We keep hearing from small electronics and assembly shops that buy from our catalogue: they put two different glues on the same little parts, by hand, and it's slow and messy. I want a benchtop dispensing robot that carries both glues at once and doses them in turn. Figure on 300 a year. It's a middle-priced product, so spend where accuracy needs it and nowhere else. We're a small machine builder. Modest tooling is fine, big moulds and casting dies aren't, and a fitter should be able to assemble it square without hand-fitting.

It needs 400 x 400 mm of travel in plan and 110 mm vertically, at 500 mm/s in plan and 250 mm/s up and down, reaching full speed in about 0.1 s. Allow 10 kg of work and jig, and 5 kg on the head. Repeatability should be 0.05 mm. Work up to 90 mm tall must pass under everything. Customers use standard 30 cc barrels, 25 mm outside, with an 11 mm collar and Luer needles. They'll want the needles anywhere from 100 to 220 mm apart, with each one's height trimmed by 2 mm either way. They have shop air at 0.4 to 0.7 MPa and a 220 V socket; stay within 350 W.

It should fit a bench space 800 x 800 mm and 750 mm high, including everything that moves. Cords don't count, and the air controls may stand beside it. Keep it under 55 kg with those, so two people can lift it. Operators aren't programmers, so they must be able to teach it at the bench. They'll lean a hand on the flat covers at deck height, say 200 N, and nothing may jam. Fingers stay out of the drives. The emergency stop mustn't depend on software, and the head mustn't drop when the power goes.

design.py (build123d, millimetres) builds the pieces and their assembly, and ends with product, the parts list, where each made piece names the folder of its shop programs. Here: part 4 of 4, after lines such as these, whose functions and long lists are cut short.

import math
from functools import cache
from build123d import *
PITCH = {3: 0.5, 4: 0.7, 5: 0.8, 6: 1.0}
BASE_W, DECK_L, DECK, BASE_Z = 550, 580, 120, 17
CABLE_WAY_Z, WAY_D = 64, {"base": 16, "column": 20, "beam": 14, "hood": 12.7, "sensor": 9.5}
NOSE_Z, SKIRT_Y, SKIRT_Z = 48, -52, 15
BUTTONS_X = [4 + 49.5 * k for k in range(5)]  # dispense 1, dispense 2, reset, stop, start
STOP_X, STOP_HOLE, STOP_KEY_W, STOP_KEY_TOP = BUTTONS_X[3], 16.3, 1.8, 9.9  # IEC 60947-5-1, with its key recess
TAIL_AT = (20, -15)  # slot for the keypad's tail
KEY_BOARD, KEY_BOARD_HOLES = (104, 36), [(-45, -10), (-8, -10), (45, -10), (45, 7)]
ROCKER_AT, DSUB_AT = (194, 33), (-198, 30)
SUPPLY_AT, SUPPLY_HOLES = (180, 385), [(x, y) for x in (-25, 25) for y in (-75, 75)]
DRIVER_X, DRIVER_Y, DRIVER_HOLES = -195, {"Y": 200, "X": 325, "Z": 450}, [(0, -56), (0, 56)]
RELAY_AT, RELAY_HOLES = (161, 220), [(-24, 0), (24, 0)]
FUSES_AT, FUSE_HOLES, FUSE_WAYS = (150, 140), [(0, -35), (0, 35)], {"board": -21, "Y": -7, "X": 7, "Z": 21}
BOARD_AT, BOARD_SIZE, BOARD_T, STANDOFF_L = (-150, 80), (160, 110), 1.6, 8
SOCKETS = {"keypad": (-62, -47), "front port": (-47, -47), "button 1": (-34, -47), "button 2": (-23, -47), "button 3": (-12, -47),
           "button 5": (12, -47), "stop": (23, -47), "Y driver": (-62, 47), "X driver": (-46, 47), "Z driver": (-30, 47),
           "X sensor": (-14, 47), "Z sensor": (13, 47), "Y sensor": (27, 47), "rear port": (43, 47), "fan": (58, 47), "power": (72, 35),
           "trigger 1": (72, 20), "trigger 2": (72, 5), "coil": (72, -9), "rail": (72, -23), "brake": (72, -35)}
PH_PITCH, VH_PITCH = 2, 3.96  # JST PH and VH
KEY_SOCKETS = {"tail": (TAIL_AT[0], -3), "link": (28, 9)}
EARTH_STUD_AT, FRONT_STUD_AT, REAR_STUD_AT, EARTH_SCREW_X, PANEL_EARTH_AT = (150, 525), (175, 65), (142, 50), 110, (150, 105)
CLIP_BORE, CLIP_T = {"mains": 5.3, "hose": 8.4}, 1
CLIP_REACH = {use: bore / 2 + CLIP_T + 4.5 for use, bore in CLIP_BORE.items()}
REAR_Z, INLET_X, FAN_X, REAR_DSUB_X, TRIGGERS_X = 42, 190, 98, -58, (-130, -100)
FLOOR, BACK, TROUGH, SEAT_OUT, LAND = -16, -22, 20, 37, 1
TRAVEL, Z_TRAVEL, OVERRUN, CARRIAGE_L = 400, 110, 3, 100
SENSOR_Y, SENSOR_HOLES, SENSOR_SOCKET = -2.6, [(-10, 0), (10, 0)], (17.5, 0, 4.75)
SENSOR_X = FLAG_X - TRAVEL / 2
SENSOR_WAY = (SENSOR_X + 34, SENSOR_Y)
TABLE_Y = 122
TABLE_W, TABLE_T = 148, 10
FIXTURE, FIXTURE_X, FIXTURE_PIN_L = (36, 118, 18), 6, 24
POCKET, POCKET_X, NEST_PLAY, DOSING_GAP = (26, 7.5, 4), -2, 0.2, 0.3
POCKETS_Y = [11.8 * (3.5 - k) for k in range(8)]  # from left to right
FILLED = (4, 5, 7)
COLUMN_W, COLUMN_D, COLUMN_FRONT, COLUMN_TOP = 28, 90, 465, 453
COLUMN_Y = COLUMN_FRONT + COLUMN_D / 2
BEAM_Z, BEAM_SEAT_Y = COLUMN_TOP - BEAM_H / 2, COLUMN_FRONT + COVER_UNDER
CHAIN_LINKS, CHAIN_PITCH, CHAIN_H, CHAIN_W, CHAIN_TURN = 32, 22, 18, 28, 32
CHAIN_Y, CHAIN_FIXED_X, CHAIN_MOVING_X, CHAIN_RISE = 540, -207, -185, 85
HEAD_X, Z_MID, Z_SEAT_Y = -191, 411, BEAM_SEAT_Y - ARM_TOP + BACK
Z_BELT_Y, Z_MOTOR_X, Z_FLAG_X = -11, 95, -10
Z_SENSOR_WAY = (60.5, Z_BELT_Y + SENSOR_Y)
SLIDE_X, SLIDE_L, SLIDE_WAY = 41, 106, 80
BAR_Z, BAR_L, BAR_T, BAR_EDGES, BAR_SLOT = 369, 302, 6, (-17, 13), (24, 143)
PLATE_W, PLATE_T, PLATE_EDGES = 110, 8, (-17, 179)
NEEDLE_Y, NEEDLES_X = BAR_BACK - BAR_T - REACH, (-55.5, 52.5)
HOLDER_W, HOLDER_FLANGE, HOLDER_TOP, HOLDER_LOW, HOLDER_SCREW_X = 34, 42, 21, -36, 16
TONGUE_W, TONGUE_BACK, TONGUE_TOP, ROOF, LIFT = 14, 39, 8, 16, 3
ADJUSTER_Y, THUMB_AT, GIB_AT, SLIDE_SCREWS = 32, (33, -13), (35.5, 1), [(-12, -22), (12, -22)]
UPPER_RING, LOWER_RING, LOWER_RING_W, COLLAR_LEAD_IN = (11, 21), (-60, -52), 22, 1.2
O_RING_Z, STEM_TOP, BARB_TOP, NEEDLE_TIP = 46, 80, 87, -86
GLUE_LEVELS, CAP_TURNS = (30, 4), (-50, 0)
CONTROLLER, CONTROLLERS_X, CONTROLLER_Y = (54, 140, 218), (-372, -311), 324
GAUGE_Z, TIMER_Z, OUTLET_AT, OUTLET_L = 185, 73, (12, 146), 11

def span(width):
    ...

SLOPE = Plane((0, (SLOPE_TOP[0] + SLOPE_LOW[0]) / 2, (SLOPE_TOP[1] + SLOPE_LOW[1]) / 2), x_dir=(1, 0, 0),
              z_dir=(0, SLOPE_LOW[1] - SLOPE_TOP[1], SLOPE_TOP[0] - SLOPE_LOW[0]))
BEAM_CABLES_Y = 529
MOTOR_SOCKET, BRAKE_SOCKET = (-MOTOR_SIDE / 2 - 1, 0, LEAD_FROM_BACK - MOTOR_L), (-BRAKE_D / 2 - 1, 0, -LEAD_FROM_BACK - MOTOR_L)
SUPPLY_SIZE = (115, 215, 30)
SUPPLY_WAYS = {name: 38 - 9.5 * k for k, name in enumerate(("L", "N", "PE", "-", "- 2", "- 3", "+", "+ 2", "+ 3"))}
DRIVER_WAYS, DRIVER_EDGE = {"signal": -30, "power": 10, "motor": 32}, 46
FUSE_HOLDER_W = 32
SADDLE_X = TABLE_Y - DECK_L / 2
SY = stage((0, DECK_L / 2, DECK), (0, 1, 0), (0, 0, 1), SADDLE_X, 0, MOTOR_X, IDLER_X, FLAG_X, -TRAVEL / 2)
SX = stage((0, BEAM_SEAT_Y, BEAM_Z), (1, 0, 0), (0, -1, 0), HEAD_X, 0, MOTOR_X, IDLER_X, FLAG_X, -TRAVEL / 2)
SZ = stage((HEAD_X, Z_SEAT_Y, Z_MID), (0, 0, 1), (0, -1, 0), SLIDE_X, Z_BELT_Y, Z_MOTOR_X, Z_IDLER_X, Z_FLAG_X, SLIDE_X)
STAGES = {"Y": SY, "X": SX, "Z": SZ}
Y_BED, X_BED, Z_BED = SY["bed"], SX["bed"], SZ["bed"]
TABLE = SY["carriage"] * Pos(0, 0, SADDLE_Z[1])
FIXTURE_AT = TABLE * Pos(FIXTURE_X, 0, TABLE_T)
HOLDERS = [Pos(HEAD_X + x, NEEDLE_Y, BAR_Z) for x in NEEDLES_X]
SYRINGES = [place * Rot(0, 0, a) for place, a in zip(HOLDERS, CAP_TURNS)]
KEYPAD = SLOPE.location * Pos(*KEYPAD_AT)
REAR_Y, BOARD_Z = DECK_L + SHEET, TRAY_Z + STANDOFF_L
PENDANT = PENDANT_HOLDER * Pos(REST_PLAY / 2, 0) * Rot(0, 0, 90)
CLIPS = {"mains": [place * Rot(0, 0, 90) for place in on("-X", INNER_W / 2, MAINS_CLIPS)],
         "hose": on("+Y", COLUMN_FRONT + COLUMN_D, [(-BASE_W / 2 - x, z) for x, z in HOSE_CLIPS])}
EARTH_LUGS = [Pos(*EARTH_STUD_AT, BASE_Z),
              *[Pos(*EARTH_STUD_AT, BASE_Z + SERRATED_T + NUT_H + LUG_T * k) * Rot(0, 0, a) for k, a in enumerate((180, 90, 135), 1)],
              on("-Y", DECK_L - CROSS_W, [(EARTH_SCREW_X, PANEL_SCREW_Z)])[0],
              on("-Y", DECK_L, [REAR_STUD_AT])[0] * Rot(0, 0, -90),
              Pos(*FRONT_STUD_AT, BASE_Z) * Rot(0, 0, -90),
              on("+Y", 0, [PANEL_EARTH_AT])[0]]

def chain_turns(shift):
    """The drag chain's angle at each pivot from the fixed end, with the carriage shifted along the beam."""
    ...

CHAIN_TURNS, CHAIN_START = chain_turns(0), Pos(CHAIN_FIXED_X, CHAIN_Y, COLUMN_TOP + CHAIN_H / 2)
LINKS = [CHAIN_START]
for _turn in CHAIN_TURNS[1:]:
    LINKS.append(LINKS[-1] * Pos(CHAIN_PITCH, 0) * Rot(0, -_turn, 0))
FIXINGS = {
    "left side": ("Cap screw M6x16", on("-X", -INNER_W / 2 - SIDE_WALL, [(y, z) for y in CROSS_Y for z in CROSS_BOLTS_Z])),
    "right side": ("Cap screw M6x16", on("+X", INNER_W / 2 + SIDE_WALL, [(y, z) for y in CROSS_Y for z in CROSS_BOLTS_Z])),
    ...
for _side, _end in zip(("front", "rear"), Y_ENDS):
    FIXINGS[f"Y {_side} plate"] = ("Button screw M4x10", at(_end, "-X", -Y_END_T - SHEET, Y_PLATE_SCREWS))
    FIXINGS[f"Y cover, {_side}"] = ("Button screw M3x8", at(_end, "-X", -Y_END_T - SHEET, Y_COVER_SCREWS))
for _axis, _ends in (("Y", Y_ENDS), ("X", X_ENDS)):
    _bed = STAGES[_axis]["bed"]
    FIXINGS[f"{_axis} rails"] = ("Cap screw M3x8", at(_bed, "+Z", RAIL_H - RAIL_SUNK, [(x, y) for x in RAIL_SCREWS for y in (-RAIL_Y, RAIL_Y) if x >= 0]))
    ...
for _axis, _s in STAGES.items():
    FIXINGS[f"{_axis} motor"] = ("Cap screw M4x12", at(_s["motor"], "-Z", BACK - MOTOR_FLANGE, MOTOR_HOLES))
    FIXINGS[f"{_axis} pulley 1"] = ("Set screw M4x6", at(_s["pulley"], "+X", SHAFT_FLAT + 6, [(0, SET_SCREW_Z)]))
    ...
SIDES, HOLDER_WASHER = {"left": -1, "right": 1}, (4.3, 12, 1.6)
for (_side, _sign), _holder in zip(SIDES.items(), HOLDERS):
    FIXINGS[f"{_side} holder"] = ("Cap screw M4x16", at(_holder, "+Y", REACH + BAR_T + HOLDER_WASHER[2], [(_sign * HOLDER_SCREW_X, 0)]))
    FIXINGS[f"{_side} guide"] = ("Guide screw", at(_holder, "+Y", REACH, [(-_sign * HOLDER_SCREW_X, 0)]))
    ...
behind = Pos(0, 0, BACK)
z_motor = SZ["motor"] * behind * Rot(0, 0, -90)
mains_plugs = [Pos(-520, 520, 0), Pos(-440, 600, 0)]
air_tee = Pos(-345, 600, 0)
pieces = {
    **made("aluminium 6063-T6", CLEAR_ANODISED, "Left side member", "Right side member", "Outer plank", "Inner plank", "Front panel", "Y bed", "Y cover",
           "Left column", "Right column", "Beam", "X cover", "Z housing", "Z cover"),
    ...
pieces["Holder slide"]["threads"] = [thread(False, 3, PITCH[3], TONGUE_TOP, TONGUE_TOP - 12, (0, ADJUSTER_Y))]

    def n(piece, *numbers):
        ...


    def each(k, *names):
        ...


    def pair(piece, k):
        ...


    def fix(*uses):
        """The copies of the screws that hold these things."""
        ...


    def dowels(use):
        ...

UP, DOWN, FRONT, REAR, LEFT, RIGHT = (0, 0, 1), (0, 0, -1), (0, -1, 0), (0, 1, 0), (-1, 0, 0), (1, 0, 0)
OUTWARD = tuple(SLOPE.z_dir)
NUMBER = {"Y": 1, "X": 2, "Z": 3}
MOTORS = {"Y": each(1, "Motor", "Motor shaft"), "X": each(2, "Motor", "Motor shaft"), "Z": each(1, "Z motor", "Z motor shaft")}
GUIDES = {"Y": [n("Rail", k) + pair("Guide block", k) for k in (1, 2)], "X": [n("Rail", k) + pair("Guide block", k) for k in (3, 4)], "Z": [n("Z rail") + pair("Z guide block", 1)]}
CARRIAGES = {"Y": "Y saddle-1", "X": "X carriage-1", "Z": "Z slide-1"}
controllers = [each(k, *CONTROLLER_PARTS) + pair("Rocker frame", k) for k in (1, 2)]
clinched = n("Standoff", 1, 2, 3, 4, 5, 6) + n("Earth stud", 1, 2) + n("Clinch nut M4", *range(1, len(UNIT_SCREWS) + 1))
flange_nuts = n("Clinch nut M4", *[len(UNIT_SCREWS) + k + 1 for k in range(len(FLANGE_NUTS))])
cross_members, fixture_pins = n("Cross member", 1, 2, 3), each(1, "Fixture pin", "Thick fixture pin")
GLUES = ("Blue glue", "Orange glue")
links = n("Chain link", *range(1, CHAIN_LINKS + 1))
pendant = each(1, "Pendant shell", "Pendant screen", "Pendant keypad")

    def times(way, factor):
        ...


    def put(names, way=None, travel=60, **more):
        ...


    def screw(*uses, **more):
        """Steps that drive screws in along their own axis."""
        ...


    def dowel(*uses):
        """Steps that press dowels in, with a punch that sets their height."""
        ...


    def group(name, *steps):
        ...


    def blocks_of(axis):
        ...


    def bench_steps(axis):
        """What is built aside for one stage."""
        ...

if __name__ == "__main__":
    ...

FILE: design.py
    def drive_steps(axis):
        """Motor, sensor, belt with idler, guides and carriage of one stage."""
        up, along = STAGES[axis]["up"], STAGES[axis]["along"]
        return [
            put(f"@{axis} motor", times(up, -1), 120), *screw(f"{axis} motor", travel=130 if axis == "Z" else 100),
            put(each(NUMBER[axis], "Home sensor", "Sensor grommet"), up), *screw(f"{axis} sensor"),
            put(f"@{axis} belt", up), *screw(f"{axis} fork"),
            *[put(guide, up) for guide in GUIDES[axis]], *screw(f"{axis} rails"),
            *screw(f"{axis} rails, rest", aside={name: times(along, -Z_TRAVEL if axis == "Z" else 300) for name in blocks_of(axis)}),
            put(f"@{axis} carriage", up), *screw(f"{axis} blocks", f"{axis} anchor"),
        ]

    def head_groups(side, k):
        quarter_turn = {"at": list(HOLDERS[k - 1].position), "axis": UP, "angle": 90}
        return [
            group(f"{side} slide", put(n("Holder slide", k)), put(each(k, "Upper ring", "Lower ring"), FRONT), *screw(f"{side} rings")),
            group(f"{side} holder", put(n("Holder base", k)), *screw(f"{side} adjuster"), put(n("Lock nut M3", k), DOWN), put(f"@{side} slide", DOWN),
                  *screw(f"{side} slide", f"{side} gib", f"{side} lock")),
            group(f"{side} cap", put(n("Air cap", k)), put(n("Cap seal", k), DOWN, 20)),
            group(f"{side} syringe", put(n("Barrel", k)), put(n(GLUES[k - 1]), UP, 120), put(n("Piston", k), UP, 80),
                  put(f"@{side} cap", UP, 40, turn=quarter_turn), put(each(k, "Needle hub", "Needle"), DOWN, 30)),
        ]

    def earthed(lugs, point, way):
        return [*[put(n("Earth lug", k), way) for k in lugs], put(n("Serrated washer", point), way)]

    # Medium threadlocker goes on the set, gib and shoulder screws, the posts, buffers, feet and jack posts, and all screws inside the three stages.
    # A belt is changed with its carriage in place: table or Z plate and the covers come off, two screws free the anchor, and three the idler's fork.
    # The tray is wired on the bench and goes on before the gantry, for good. Its leads to the frame are plugged and nutted from above, before the outer planks go in.
    # For service these lift out, with the robot on its feet: board and drivers lie under the left one; fuses, relay, supply and earth studs under the right.
    # The gantry's leads are drawn through the left column by its open ends, before its cap goes on.
    inward = times(OUTWARD, -1)
    order = [
        put("Left side member-1"), *dowel("left column"), put("Base grommet-1", RIGHT), put("Base grommet-2", LEFT),
        *[step for name, left, right in zip(cross_members, dowels("left side"), dowels("right side"))
          for step in (group(name.lower(), put(name), put(left, LEFT, 20), put(right, RIGHT, 20)), put(f"@{name.lower()}", RIGHT))], *screw("left side"),
        group("right side", put("Right side member-1"), *dowel("right column")), put("@right side", RIGHT), *screw("right side"), put(n("Cable clip", 1, 2), LEFT), *screw("mains clips"),
        *dowel("Y bed"), put("Y bed-1", UP), *screw("Y bed"), *bench_steps("Y"), *drive_steps("Y"), put("@Y end 1", UP), put("@Y end 2", UP), *screw("Y end blocks", "Y tension"),
        put("Y end plate-1", FRONT), put("Y end plate-2", REAR), *screw("Y front plate", "Y rear plate"), put("Y cover-1", UP), *screw("Y cover, front", "Y cover, rear"),
        put("Inner plank-1", LEFT, 60), put("Inner plank-2", RIGHT, 60), *screw("deck"),
        group("table", put("Table-1"), *dowel("right cheek"), put(n("Saddle cheek", 1, 2), DOWN), *screw("table")), put("@table", UP), *screw("left cheek", "right cheek"),
        group("keypad board", put("Keypad board-1"), put("Display-1", OUTWARD)),
        group("front panel", put("Front panel-1"), put(n("Standoff", 7, 8, 9, 10), OUTWARD), put(flange_nuts, UP, 20), *earthed([8], 6, REAR), *screw("panel earth"),
              put("Keypad-1", OUTWARD), put("@keypad board", path=[times(inward, 9), times(LEFT, 180)]), *screw("keypad board", travel=12),
              put(n("Metal button", 1, 2, 3) + each(1, "Stop button", "Start button"), OUTWARD), put(n("Panel nut M19", 1, 2, 3, 4) + n("Panel nut M16"), inward, 80),
              put(each(1, "Power switch", "Serial socket"), FRONT), *screw("front port"),
              put("Panel cap-1", LEFT), put("Panel cap-2", RIGHT), *screw("left cap", "right cap")),
        put("@front panel", FRONT), *screw("front panel"), *earthed([5], 5, FRONT), *screw("frame earth"),
        group("rear panel", put("Rear panel-1"), put("Earth stud-3", REAR), put(["Mains inlet-1", "Serial socket-2"], REAR), *screw("inlet", "rear port"),
              put(n("Nut M3", 1, 2, 3, 4), FRONT), *earthed([6], 3, FRONT), put("Nut M4-3", FRONT), put("Fan-1", FRONT), *screw("fan"),
              *[put(each(k, "Trigger socket", "Trigger plug"), REAR) for k in (1, 2)], put(n("Panel nut M12", 1, 2), FRONT)),
        put("@rear panel", REAR), *screw("rear panel"),
        group("tray", put("Tray-1"), put(clinched, DOWN), put(n("Foot", 1, 2, 3, 4), DOWN), put(n("Nut M8", 1, 2, 3, 4), UP),
              put(each(1, "Power supply", "Power relay", "Fuse holder", "Motion board") + n("Stepper driver", 1, 2, 3), UP), *screw("supply", "units", "motion board")),
        put("@tray", DOWN), *screw("tray"),
        *earthed([1], 1, UP), put("Nut M4-1", UP), *earthed([2, 3, 4], 2, UP), put("Nut M4-2", UP), *earthed([7], 4, UP), put("Nut M4-4", UP),
        *bench_steps("X"),
        group("beam", put("Beam-1"), *dowel("beam, left", "beam, right"), put("Beam grommet-1", UP), *drive_steps("X"), put("@X end 1", FRONT), put("@X end 2", FRONT),
              *screw("X end blocks"), put("X motor cover-1", REAR), *screw("X motor cover")),
        put("Left column-1", LEFT), *screw("left column"), put("Column grommet-1", RIGHT), put("@beam", RIGHT), *screw("beam, left"),
        put("Right column-1", RIGHT), *screw("right column", "beam, right", "X tension", travel=60), put(n("Hose clip", 1, 2), REAR), *screw("hose clips"),
        put("X cover-1", FRONT), *screw("X cover"),
        put("Z housing-1", FRONT), *screw("Z housing"), *bench_steps("Z"), *drive_steps("Z"),
        put("@Z end 2", FRONT), *screw("Z stop"), put("@Z end 1", DOWN), *screw("Z bottom cap", "Z tension"),
        put("Z top cap-1", UP), *screw("Z top cap"), put("Z cover-1", FRONT), *screw("Z cover"),
        group("Z motor cover", put("Z motor cover-1"), put("Hood grommet-1", REAR, 20)), put("@Z motor cover", REAR, 130), *screw("Z motor cover, left", "Z motor cover, right"),
        group("chain bracket", put("Chain bracket-1"), put(n("Clinch nut M3", 1, 2), DOWN)),
        put("@chain bracket", REAR), *screw("chain bracket"), put(each(1, "Chain fixed end", "Chain moving end"), REAR), *screw("chain, fixed end", "chain, moving end"),
        *[put(name, in_place="opened") for name in links],  # the chain comes as one length, and snaps onto its end brackets
        put(n("Column cap", 1, 2), UP), *screw("column caps"),
        put(n("Outer plank", 1, 2), path=[times(UP, 40), times(FRONT, DECK_L)]), *screw("left hatch", "right hatch"),
        group("Z plate", put("Z plate-1"), *dowel("crossbar")), put("@Z plate", FRONT), *screw("Z plate"),
        *head_groups("left", 1), *head_groups("right", 2),
        group("crossbar", put("Crossbar-1"), put("@left holder", FRONT), put("@right holder", FRONT), put(n("Washer M4", 1, 2), REAR, 20),
              *screw("left guide", "right guide", "left holder", "right holder")),
        put("@crossbar", FRONT), put(n("Large washer M5", 1, 2), FRONT), *screw("crossbar"),
        put("@left syringe", UP, 130), put("@right syringe", UP, 130), *screw("left barrel", "left collar", "right barrel", "right collar"),
        group("fixture", put("Fixture-1"), put(fixture_pins, UP)), put("@fixture", UP), put(n("Workpiece", 1, 2, 3), UP),
        put(controllers[1], LEFT, 150), put(controllers[0], LEFT, 150), put(n("Mains plug", 1, 2) + n("Air tee"), UP),
        put("Pendant plug-1", REAR), *screw("pendant plug"),
        put("Pendant holder-1", RIGHT), *screw("pendant holder"), put(pendant, UP, 150),
    ]

    # ---- Cables and hoses
    def run(d, colour, *course):
        """A cable along corner points, rounded to over three diameters. A body's name among them holds for the points after it."""
        body, corners, through = "frame", [], []
        for item in course:
            if isinstance(item, str):
                body = item
            else:
                corners.append((body, Vector(item)))
        for k, (body, point) in enumerate(corners):
            before = (point - corners[k - 1][1]).normalized() if k else None
            after = (corners[k + 1][1] - point).normalized() if k + 1 < len(corners) else None
            if before is None or after is None:
                ends = [(point, after if before is None else before)]
            elif before.get_angle(after) < 35:
                ends = [(point, (before + after).normalized())]
            else:
                back = 3.1 * d * math.tan(math.radians(before.get_angle(after)) / 2)
                ends = [(point - before * back, before), (point + after * back, after)]
            through += [[body, [round(v, 2) for v in p], [round(v, 3) for v in way]] for p, way in ends]
        return {"d": d, "finish": colour if colour == "clear" else f"{colour} plastic", "through": through}

    def socket(name, lane, way=(0, 0)):
        """Down from a lane into a plug on the motion board; a single wire goes to one of its ways."""
        x, y = (sum(v) for v in zip(BOARD_AT, SOCKETS[name], way))
        return [(x, y, lane), (x, y, BOARD_Z + BOARD_T)]

    def from_panel(frame, depth, name, lane):
        start, turn = ((frame * Pos(0, 0, -z)).position for z in (depth, depth + 9))
        end = socket(name, lane)
        return [start, turn, (turn.X, turn.Y, lane), (end[0][0], turn.Y + 20, lane), *end]

    def driver(axis, way, reach, shift=0):
        """Into a driver's plug, from so far before it."""
        x, y = DRIVER_X + DRIVER_EDGE, DRIVER_Y[axis] + DRIVER_WAYS[way] + shift
        return [(x + reach, y, BASE_Z + 15), (x, y, BASE_Z + 15)]

    def fuse(way, side, reach):
        """Out of a fuse's feed, on the right (1), or of its outlet, on the left (-1)."""
        x, y = FUSES_AT[0] + side * FUSE_HOLDER_W / 2, FUSES_AT[1] + FUSE_WAYS[way]
        return [(x, y, BASE_Z + 13), (x + side * reach, y, BASE_Z + 13)]

    def lead(frame, mouth, reach):
        """Out of the socket of a motor, brake or sensor."""
        return [(frame * Pos(mouth) * Pos(math.copysign(x, mouth[0]), 0)).position for x in (0, reach)]

    def supply(way, reach):
        x, y = SUPPLY_AT[0] + SUPPLY_WAYS[way], SUPPLY_AT[1] - SUPPLY_SIZE[1] / 2
        return [(x, y - reach, BASE_Z + 13), (x, y, BASE_Z + 13)]

    def lug(k, reach):
        return [(EARTH_LUGS[k] * Pos(x, 0, 1.75)).position for x in (15, 15 + reach)]

    def in_clip(use, shift):
        return (CLIPS[use][0] * Pos(shift - CLIP_REACH[use], 0, CLIP_BORE[use] / 2 + CLIP_T)).position

    def link_body(name):
        return "frame" if name == links[0] else name.lower().replace("-", " ")

    def chain(y):
        """Through the drag chain from the moving to the fixed end."""
        inside = [item for name, link in zip(links[::-1], LINKS[::-1]) for item in (link_body(name), (link * Pos(CHAIN_PITCH / 2, y - CHAIN_Y)).position)]
        return [(CHAIN_MOVING_X, y, UPPER_RUN), *inside, "frame", *[(CHAIN_FIXED_X - x, y, UPPER_RUN - CHAIN_RISE) for x in (5, 22)]]

    def column(dy, dz):
        """From the beam's hollow down the left column, and through the side member."""
        x = -BASE_W / 2 - 18 + dz
        return [(x, BEAM_CABLES_Y + dy, BEAM_Z - dz), (x, COLUMN_Y + dy, CABLE_WAY_Z + dz)]

    HOSE_Y, UPPER_RUN = (543, 547.4), COLUMN_TOP + CHAIN_H / 2 + CHAIN_RISE
    ARCHES = [[(0, 0, 45), (12, 28, 108), (30, 74, 155), (41, 124, 179), (38, 172, 178), (26, 206, 158)],
              [(0, 0, 50), (-2, 16, 125), (-12, 56, 190), (-38, 112, 220), (-70, 172, 210), (-89, 212, 170)]]

    def hose(k):
        barb = HOLDERS[k].position + Vector(0, 0, STEM_TOP)
        x, y, _ = in_clip("hose", 4.1 * (k - 0.5))
        outlet, lane = Vector(CONTROLLERS_X[k] + OUTLET_AT[0], CONTROLLER_Y - 8, OUTLET_AT[1]), -262 - 6 * k
        return run(4, "clear", ("left syringe", "right syringe")[k], barb, barb + Vector(ARCHES[k][0]), "X carriage", *[barb + Vector(v) for v in ARCHES[k][1:]],
                   (-232, HOSE_Y[k], 575), (-232, HOSE_Y[k], UPPER_RUN), *chain(HOSE_Y[k]), (x, y, 462), (x, y, 2.2),
                   (lane, 500, 2.2), (lane, 255 + 15 * k, 2.2), (-285, 240 + 15 * k, 2.2), (-287, 258 + 12 * k, 88), outlet - Vector(0, 24, 0), outlet)

    controller_back = CONTROLLER_Y + CONTROLLER[1] - 1
    switch_y, inlet_y = SKIRT_Y + 27, REAR_Y - 40
    relay_x, relay_front, relay_back = RELAY_AT[0], RELAY_AT[1] - 14, RELAY_AT[1] + 14
    tail_turn, tail_low = -KEY_BOARD[1] / 2 - 2, -STANDOFF_L - BOARD_T - 1

    # Supply rails
    #   220 V AC, 2 A: fused inlet with filter > two-pole power switch > supply.
    #   Earth: inlet > stud in the tray > supply, frame, rear panel and front panel, a wire each; deck and gantry by bolts whose seats and threads are left bare.
    #   24 V, 14.6 A, on 2.5 mm2: supply > power relay's contact (30 A), and supply > 2 A fuse > 0.5 mm2 > motion board (0.7 A), whose 1 A fuse guards fan, brake, sensors and pendant.
    #   24 V switched, 6 A at most: power relay > a 3 A fuse for each driver > 1.5 mm2; each driver's return goes straight to the supply.
    #   5 V, 0.5 A and 3.3 V, 0.1 A: regulators on the motion board, for the drivers' inputs, the keypad board and the logic.
    # Y, X and Z motor, 2.8 A a phase: a 4.2 A driver each, four-core 0.5 mm2; X through beam and column, Z through the drag chain too.
    # Y, X and Z home sensor: optocoupled inputs of the motion board, three-core, plugged at both ends, along the same ways. There are no encoders.
    # Z brake, 0.17 A: an output of the motion board, two-core, beside the Z motor's lead; the board closes it too when the drivers' rail sinks under 20 V.
    # Stop button: its closed contact feeds the brake and the coils of the power relay and both trigger relays, and lets the step pulses pass.
    #   On a stop the pulses end and the brake closes at once; 0.2 s later the relay opens and the drivers are disabled. The board reads the rail back.
    # Buttons, keypad board, serial sockets and triggers: keyed plugs on the motion board. Each air controller has its own mains cord.
    # Air: shop air at 0.4 to 0.7 MPa > tee > each controller's regulator and valve > hose > cap > piston.
    cables = [
        *[run(2.5, colour, (INLET_X + 6, inlet_y, z), (INLET_X + 6, 520, z), (lane.X, 500, lane.Z), (lane.X, 70, lane.Z), (ROCKER_AT[0] + 6, 10, tab), (ROCKER_AT[0] + 6, switch_y, tab))
          for colour, z, lane, tab in (("brown", 46, in_clip("mains", -1.3), ROCKER_AT[1] + 5), ("blue", 40, in_clip("mains", 1.3), ROCKER_AT[1] - 5))],
        *[run(2.5, colour, (ROCKER_AT[0] - 6, switch_y, tab), (ROCKER_AT[0] - 6, 20, tab), *supply(way, 190))
          for colour, way, tab in (("brown", "L", ROCKER_AT[1] + 5), ("blue", "N", ROCKER_AT[1] - 5))],
        run(2.5, "#9ab520", *lug(0, 19), (INLET_X - 6, 525, 38), (INLET_X - 6, inlet_y, 38)),
        run(2.5, "#9ab520", *lug(1, 21), (114, 255, 22), (170, 255, 22), *supply("PE", 22)),
        run(2.5, "#9ab520", *lug(2, 10), *lug(4, 25)[::-1]),
        run(2.5, "#9ab520", *lug(3, 12), (REAR_STUD_AT[0], 556, 22), *lug(5, 13)[::-1]),
        run(2.5, "#9ab520", *lug(6, 15), (FRONT_STUD_AT[0], FRONT_STUD_AT[1] - 30, PANEL_EARTH_AT[1]), *lug(7, 10)[::-1]),
        run(3.5, "red", (relay_x, relay_back, 30), *supply("+", 20)),
        run(3.5, "red", *fuse("board", 1, 26), (192, 190, 52), (151.5, 250, 52), *supply("+ 2", 12)),
        *[run(3.5, "red", (relay_x + 14, relay_front, 30 + 4 * k), (relay_x + 14, relay_front - 8, 30 + 4 * k), *fuse(axis, 1, 12 + 4 * k)[::-1]) for k, axis in enumerate("ZXY")],
        *[run(3, "red", *fuse(axis, -1, 175 - 5 * k), *driver(axis, "power", 108 + 5 * k, -3)) for k, axis in enumerate("YXZ")],
        *[run(3, "black", *supply(way, 32 - 4 * k)[::-1], (120, 245.5 + 4 * k, 38), (-24 + 5 * k, 245.5 + 4 * k, 38), *driver(axis, "power", 125 + 5 * k, 3))
          for k, (axis, way) in enumerate(zip("YXZ", ("-", "- 2", "- 3")))],
        run(2, "red", *fuse("board", -1, 20), (60, 117, 48), *socket("power", 52, (0, -VH_PITCH / 2))),
        run(2, "black", *supply("-", 38)[::-1], (100, 239.5, 42), (60, 113, 44), *socket("power", 48, (0, VH_PITCH / 2))),
        run(2, "red", *fuse("Z", -1, 10), (80, 150, 40), (20, 58, 44), *socket("rail", 48, (0, -VH_PITCH))),
        *[run(1.5, colour, *socket("fan", lane, (way, 0))[::-1], (20, 200, lane), (x, 400, lane), (x, 520, 25), (x, DECK_L - 10, 24))
          for colour, lane, way, x in zip(("red", "black"), (45, 43), span(PH_PITCH), (FAN_X - 11, FAN_X - 9))],
        run(3, "grey", (relay_x - 12, relay_front, 40), (relay_x - 12, 190, 40), (115, 185, 52), (40, 71, 52), *socket("coil", 52)),
        *[run(3.5, "grey", *socket(f"{axis} driver", lane)[::-1], (-149 + reach, 140, lane), *driver(axis, "signal", reach)) for axis, reach, lane in (("Y", 14, 54), ("X", 62, 50), ("Z", 76, 46))],
        *[run(3, "grey", *from_panel(SLOPE.location * Pos(x, 0), 32 if x == STOP_X else 30, "stop" if x == STOP_X else f"button {k + 1}", 43 + 3 * k)) for k, x in enumerate(BUTTONS_X)],
        run(3.5, "grey", *from_panel(KEYPAD * Pos(*KEY_SOCKETS["link"]), STANDOFF_L + BOARD_T, "keypad", 60)),
        # The keypad's tail goes round the edge of its board, to the connector on the open side.
        run(0.3, "grey", *[(KEYPAD * Pos(TAIL_AT[0], y, z)).position
                           for y, z in ((TAIL_AT[1], 0), (TAIL_AT[1], -5.5), (tail_turn, -5.5), (tail_turn, tail_low), (KEY_SOCKETS["tail"][1], tail_low))]),
        run(3.5, "grey", (DSUB_AT[0], SKIRT_Y + 8, DSUB_AT[1]), (DSUB_AT[0], -25, DSUB_AT[1]), (DSUB_AT[0], 10, 47), *socket("front port", 47)),
        run(3.5, "grey", (REAR_DSUB_X, REAR_Y - 8, REAR_Z), (REAR_DSUB_X, 530, REAR_Z), (-48, 470, 56), (-48, 220, 56), *socket("rear port", 56)),
        *[run(3, "grey", (x, REAR_Y - 13, REAR_Z), (x, 540, REAR_Z), (-14 + 6 * k, 440, 50 + 6 * k), (-14 + 6 * k, socket(f"trigger {k + 1}", 56)[0][1], 56), *socket(f"trigger {k + 1}", 56))
          for k, x in enumerate(TRIGGERS_X)],
        run(4.5, "black", *lead(SY["motor"] * behind, MOTOR_SOCKET, 20), (-95, 410, 24), *driver("Y", "motor", 54)),
        run(4.5, "black", *lead(SX["motor"] * behind, MOTOR_SOCKET, 15.5), (195, BEAM_CABLES_Y + 3, BEAM_Z - 3), *column(3, 3), (-112, COLUMN_Y + 3, CABLE_WAY_Z + 3), *driver("X", "motor", 37)),
        run(4.5, "black", "X carriage", *lead(z_motor, MOTOR_SOCKET, 15), (-224.5, 538.3, UPPER_RUN), *chain(538.3),
            (-253, BEAM_CABLES_Y + 2, 462), (-253, BEAM_CABLES_Y + 2, BEAM_Z + 3), *column(3, -3), (-122, COLUMN_Y + 3, CABLE_WAY_Z - 3), *driver("Z", "motor", 27)),
        run(2.5, "black", "X carriage", *lead(z_motor, BRAKE_SOCKET, 22), (-230, 534.5, UPPER_RUN), *chain(534.5),
            (-253, BEAM_CABLES_Y - 3, 462), (-253, BEAM_CABLES_Y - 3, BEAM_Z), *column(-3, 0), (-70, COLUMN_Y - 3, CABLE_WAY_Z), (-70, 400, 62), (-62, 70, 62), *socket("brake", 62)),
        run(2.5, "grey", *lead(SY["sensor"], SENSOR_SOCKET, SENSOR_WAY[0] - SENSOR_X - SENSOR_SOCKET[0]), (Y_BED * Pos(*SENSOR_WAY, 66 - DECK)).position, *socket("Y sensor", 66)),
        run(2.5, "grey", *lead(SX["sensor"], SENSOR_SOCKET, SENSOR_WAY[0] - SENSOR_X - SENSOR_SOCKET[0]), (SENSOR_WAY[0], BEAM_CABLES_Y - 3, BEAM_Z + SENSOR_Y), *column(-3, 3),
            (-82, COLUMN_Y - 3, CABLE_WAY_Z + 3), (-82, 400, 60), *socket("X sensor", 60)),
        run(2.5, "grey", "X carriage", *lead(SZ["sensor"], SENSOR_SOCKET, Z_SENSOR_WAY[0] - SLIDE_X - Z_FLAG_X - SENSOR_SOCKET[0]), (Z_BED * Pos(*Z_SENSOR_WAY, BACK - 12)).position,
            (-221, 490, 471.5), (-221, 505, 539), (-221, 531.7, 539), (-205, 531.7, UPPER_RUN), *chain(531.7),
            (-250, BEAM_CABLES_Y - 3, 462), (-250, BEAM_CABLES_Y - 3, BEAM_Z + 3), *column(-3, -3), (-76, COLUMN_Y - 3, CABLE_WAY_Z - 3), (-76, 400, 60), *socket("Z sensor", 60)),
        hose(0), hose(1),
        *[run(4, "black", (x, REAR_Y + 31, REAR_Z), (x, 635 + 8 * k, REAR_Z), (-220, 635 + 8 * k, 2.2), (-320, 590, 2.2), (c - 14, 510, 60), (c - 14, controller_back, 60))
          for k, (x, c) in enumerate(zip(TRIGGERS_X, CONTROLLERS_X))],
        *[run(6, "blue", (c - 8, controller_back, 30), (c - 8, 495, 30), (air_tee.position.X + x, 570, 6.5), air_tee.position + Vector(x, 0, 6.5)) for c, x in zip(CONTROLLERS_X, (-6.5, 6.5))],
        run(6, "black", (-385, controller_back, 170), (-385, 485, 170), (-392, 485, 215), (-408, 484, 243), (-432, 482, 253), (-458, 480, 247), (-480, 480, 229), (-508, 480, 186),
            (-520, 480, 110), (-520, 485, 10), mains_plugs[0].position + Vector(0, 0, 10)),
        run(6, "black", (-324, controller_back, 170), (-324, 495, 170), (-440, 560, 10), mains_plugs[1].position + Vector(0, 0, 10)),
        # The pendant's lead of 1.5 m reaches the operator in front; its slack lies on the bench behind the base
        run(5, "black", "pendant", *[(PENDANT * Pos(10, y, 60)).position for y in (0, 20)], "frame",
            *[(x, y, 2.7) for x, y in ((283.5, 560), (283.5, 760), (-220, 760), (-220, 720), (100, 720), (100, 660), (30, 660))],
            (REAR_DSUB_X, 655, REAR_Z), (REAR_DSUB_X, REAR_Y + 42, REAR_Z)),
    ]

    # ---- Bodies and joints
    def riding(axis):
        k = NUMBER[axis]
        return [CARRIAGES[axis], *blocks_of(axis), *each(k, "Belt anchor", "Flag"), *pair("Belt clamp", k), *fix(*[f"{axis} {use}" for use in ("blocks", "anchor", "clamps", "flag")])]

    def holder(side, k):
        syringe = each(k, "Holder slide", "Upper ring", "Lower ring", "Barrel", "Piston", "Air cap", "Cap seal", "Needle hub", "Needle") + n(GLUES[k - 1])
        return {f"{side} holder": each(k, "Holder base", "Washer M4") + fix(*[f"{side} {use}" for use in ("holder", "guide", "slide", "lock", "gib")]),
                f"{side} syringe": syringe + fix(*[f"{side} {use}" for use in ("rings", "barrel", "collar")]),
                f"{side} height screw": fix(f"{side} adjuster") + n("Lock nut M3", k)}

    def holder_joints(side, k):
        """Needle spacing along the crossbar, and needle height by the knurled screw."""
        turns = 360 * LIFT / PITCH[3]
        return [{"name": f"{side} spacing", "type": "slide", "on": "Z slide", "moves": f"{side} holder", "at": list(FIXINGS[f"{side} holder"][1][0].position),
                 "axis": [SIDES[side], 0, 0], "range": SPREADS[side], "holds_by": [f"Holder base-{k}", "Crossbar-1"]},
                {"name": f"{side} height", "type": "slide", "on": f"{side} holder", "moves": f"{side} syringe", "at": list((HOLDERS[k - 1] * Pos(0, ADJUSTER_Y)).position),
                 "axis": UP, "range": [-LIFT, LIFT], "holds_by": [*fix(f"{side} lock"), f"Holder slide-{k}"]},
                {"name": f"{side} height screw", "type": "hinge", "on": f"{side} holder", "moves": f"{side} height screw",
                 "at": list(FIXINGS[f"{side} adjuster"][1][0].position), "axis": DOWN, "range": [-turns, turns], "holds_by": [*fix(f"{side} lock"), f"Holder slide-{k}"]}]

    def holder_stops(side, k):
        return [{"joint": f"{side} spacing", "at": SPREADS[side][0], "between": [f"Washer M4-{k}", "Z plate-1"]},
                {"joint": f"{side} spacing", "at": SPREADS[side][1], "between": [*fix(f"{side} holder"), "Crossbar-1"]},
                *[{"joint": f"{side} height", "at": end, "between": [f"Holder slide-{k}", fix(f"{side} slide")[0]]} for end in (-LIFT, LIFT)]]

    z_unit = (each(1, "Z housing", "Z bottom cap", "Z top cap", "Z stop", "Z cover", "Z motor cover", "Hood grommet", "Chain bracket", "Chain moving end", "Z rail", "Z motor", "Z belt")
              + each(3, "Idler fork", "Idler hub", "Idler pin", "Home sensor", "Sensor grommet") + pair("Buffer", 3) + pair("Clinch nut M3", 1) + dowels("Z housing")
              + fix("Z housing", "Z rails", "Z rails, rest", "Z tension", "Z bottom cap", "Z top cap", "Z stop", "Z cover", "Z motor cover, left", "Z motor cover, right",
                    "chain bracket", "chain, moving end", "Z motor", "Z fork", "Z sensor"))
    ON, MOVES = {"Y": "frame", "X": "frame", "Z": "X carriage"}, {"Y": "table", "X": "X carriage", "Z": "Z slide"}
    RANGES = {"Y": [-TRAVEL / 2 - SADDLE_X, TRAVEL / 2 - SADDLE_X], "X": [-TRAVEL / 2 - HEAD_X, TRAVEL / 2 - HEAD_X], "Z": [-Z_TRAVEL, 0]}
    SPREADS = {side: [(PLATE_W + HOLDER_WASHER[1]) / 2 - abs(x) - HOLDER_SCREW_X, BAR_SLOT[1] - 2 - abs(x) - HOLDER_SCREW_X] for side, x in zip(SIDES, NEEDLES_X)}

    def travel(start, end):
        steps, moves = math.ceil(abs(end[0] - start[0]) / 8), []
        for k in range(1, steps + 1):
            x, y = (a + (b - a) * k / steps for a, b in zip(start, end))
            chain_angles = {link_body(name): round(now - drawn, 3) for name, now, drawn in zip(links, chain_turns(x), CHAIN_TURNS) if name != links[0]}
            moves.append({"move": {"X": x, "Y": y, **chain_angles}, "seconds": round(max(math.dist(start, end) / 250, 0.2) / steps, 3), "steady": True})
        return moves

    doses = [(-POCKETS_Y[k] - HEAD_X - x, NEEDLE_Y - TABLE_Y - FIXTURE_X - POCKET_X) for x in NEEDLES_X[::-1] for k in FILLED]
    dosing_z, show = round((FIXTURE_AT * Pos(0, 0, FIXTURE[2] + DOSING_GAP)).position.Z - BAR_Z - NEEDLE_TIP, 1), []
    for start, end in zip([(0, 0)] + doses, doses):
        show += [*travel(start, end), {"move": {"Z": dosing_z}, "seconds": 0.2 if show else 0.5}, {"move": {"Z": dosing_z + 20}, "seconds": 0.2}]
    show += [{"move": {"Z": 0}, "seconds": 0.4}, *travel(doses[-1], (0, 0))]

    product = {
        "name": "Benchtop dual-syringe glue dispensing robot",
        "yearly": 300,
        "pieces": pieces,
        "bodies": {
            "frame": ["Left side member-1"],
            "table": riding("Y") + each(1, "Table", "Fixture") + n("Saddle cheek", 1, 2) + fixture_pins + n("Workpiece", 1, 2, 3) + fix("table", "left cheek", "right cheek") + dowels("right cheek"),
            "X carriage": riding("X") + z_unit,
            "Z slide": riding("Z") + each(1, "Z plate", "Crossbar") + dowels("Z plate") + dowels("crossbar") + n("Large washer M5", 1, 2) + fix("Z plate", "crossbar"),
            **holder("left", 1),
            **holder("right", 2),
            **{link_body(name): [name] for name in links[1:]},
            **{f"{axis} pulley": [MOTORS[axis][1], *n("Pulley", k), *fix(f"{axis} pulley 1", f"{axis} pulley 2")] for axis, k in NUMBER.items()},
            **{f"{axis} idler": n("Idler", k) for axis, k in NUMBER.items()},
            "pendant": pendant,
        },
        "joins": [
            *[[f"Idler pin-{k}", f"Idler fork-{k}", "press"] for k in NUMBER.values()],
            *[[name, piece, "press"] for use, seats in (("left side", cross_members), ("right side", cross_members), ("Y bed", cross_members[::2])) for name, piece in zip(dowels(use), seats)],
            *[[name, f"{piece}-1", "press"] for use, piece in (("left column", "Left side member"), ("right column", "Right side member"), ("beam, left", "Beam"),
                                                               ("beam, right", "Beam"), ("Z housing", "X carriage"), ("Z plate", "Z slide"),
                                                               ("crossbar", "Z plate"), ("right cheek", "Table")) for name in dowels(use)],
            *[[name, "Fixture-1", "press"] for name in fixture_pins],
            *[[name, "Tray-1", "press"] for name in clinched],
            *[[name, "Chain bracket-1", "press"] for name in n("Clinch nut M3", 1, 2)],
            *[[name, "Front panel-1", "press"] for name in n("Standoff", 7, 8, 9, 10)],
            *[[name, "Fixture-1", "rests"] for name in n("Workpiece", 1, 2, 3)],
            *[[f"{name}-{k}", f"Barrel-{k}", "press"] for name in ("Piston", "Needle hub") for k in (1, 2)],
            ["Fixture-1", "Table-1", "rests"], ["Keypad-1", "Front panel-1", "glue"], ["Display-1", "Keypad board-1", "solder"],
            ["Earth stud-3", "Rear panel-1", "press"], ["Power switch-1", "Front panel-1", "snap"],
        ],
        "joints": [
            *[{"name": axis, "type": "slide", "on": ON[axis], "moves": MOVES[axis], "at": list(s["carriage"].position), "axis": s["along"], "range": RANGES[axis]} for axis, s in STAGES.items()],
            *[{"name": f"{axis} {wheel}", "type": "hinge", "on": ON[axis], "moves": f"{axis} {wheel}", "at": list(s[wheel].position), "axis": s["up"]}
              for axis, s in STAGES.items() for wheel in ("pulley", "idler")],
            *holder_joints("left", 1), *holder_joints("right", 2),
            *[{"name": link_body(name), "type": "hinge", "on": link_body(before), "moves": link_body(name), "at": list(link.position), "axis": FRONT,
               "range": [-round(turn, 3), CHAIN_TURN - turn], "limp": True} for before, name, link, turn in zip(links, links[1:], LINKS[1:], CHAIN_TURNS[1:])],
            {"name": "pendant", "type": "slide", "on": "frame", "moves": "pendant", "at": list(PENDANT.position), "axis": UP, "range": [0, 60], "loose": True},
        ],
        "loops": [{"between": [link_body(links[-1]), "X carriage"], "at": [CHAIN_MOVING_X, CHAIN_Y, UPPER_RUN], "axis": FRONT}],
        # The axes' ranges are the controller's limits; the buffers stand beyond them.
        "stops": [
            *[{"joint": axis, "at": end + over, "between": [CARRIAGES[axis], buffer]}
              for axis, k in NUMBER.items() for end, over, buffer in zip(RANGES[axis], (-OVERRUN, OVERRUN), pair("Buffer", k))],
            *holder_stops("left", 1), *holder_stops("right", 2),
        ],
        "couples": [couple for axis, k in NUMBER.items() for couple in (
            {"follows": f"{axis} pulley", "drive": axis, "ratio": STAGES[axis]["ratio"], "between": [f"Pulley-{k}", f"Belt clamp-{2 * k}"], "belt": f"{axis} belt-1"},
            {"follows": f"{axis} idler", "drive": f"{axis} pulley", "between": [f"Idler-{k}", f"Pulley-{k}"], "belt": f"{axis} belt-1"})]
        + [{"follows": f"{side} height", "drive": f"{side} height screw", "ratio": PITCH[3] / 360, "between": [f"Holder slide-{k}", *fix(f"{side} adjuster")]} for k, side in enumerate(SIDES, 1)],

        # Force is torque over the 9.55 mm pitch radius: peak at the holding torque, rated at the 0.95 N m (Z, at half the speed: 1.29) that are left at speed.
        # The head with its payload weighs 67 N and takes 90 N to lift at 2.5 m/s2; the brake holds 157 N.
        "drives": [{"joint": axis, "by": MOTORS[axis], "rated": rated, "peak": peak, "speed": speed, "brake": axis == "Z"}
                   for axis, rated, peak, speed in (("Y", 100, 199, 500), ("X", 100, 199, 500), ("Z", 135, 199, 250))],
        "tools": [{"on": "Crossbar-1", "at": [HEAD_X, NEEDLE_Y, BAR_Z + NEEDLE_TIP], "payload_kg": 5},
                  {"on": "Table-1", "at": list((TABLE * Pos(0, 0, TABLE_T)).position), "payload_kg": 10}],
        "carries": [{"on": ["Table-1"], "newtons": 100}, {"on": ["Crossbar-1"], "newtons": 50}],
        "cables": cables,
        "beside": controllers[0] + controllers[1],
        "order": order,
        "show": show,
        "spec": {"grams": 47500, "volts": 220, "watts": 350,
                 "flows": [{"of": medium, "bar": 7, "in": list((place * Pos(0, 0, z_in)).position), "out": list((place * Pos(0, 0, z_out)).position), "bore": bore}
                           for place, level in zip(SYRINGES, GLUE_LEVELS)
                           for medium, z_in, z_out, bore in (("air", BARB_TOP - 1, level + 5, 1.5), ("glue", LOWER_RING[1], NEEDLE_TIP + 1, 0.5))]},
    }
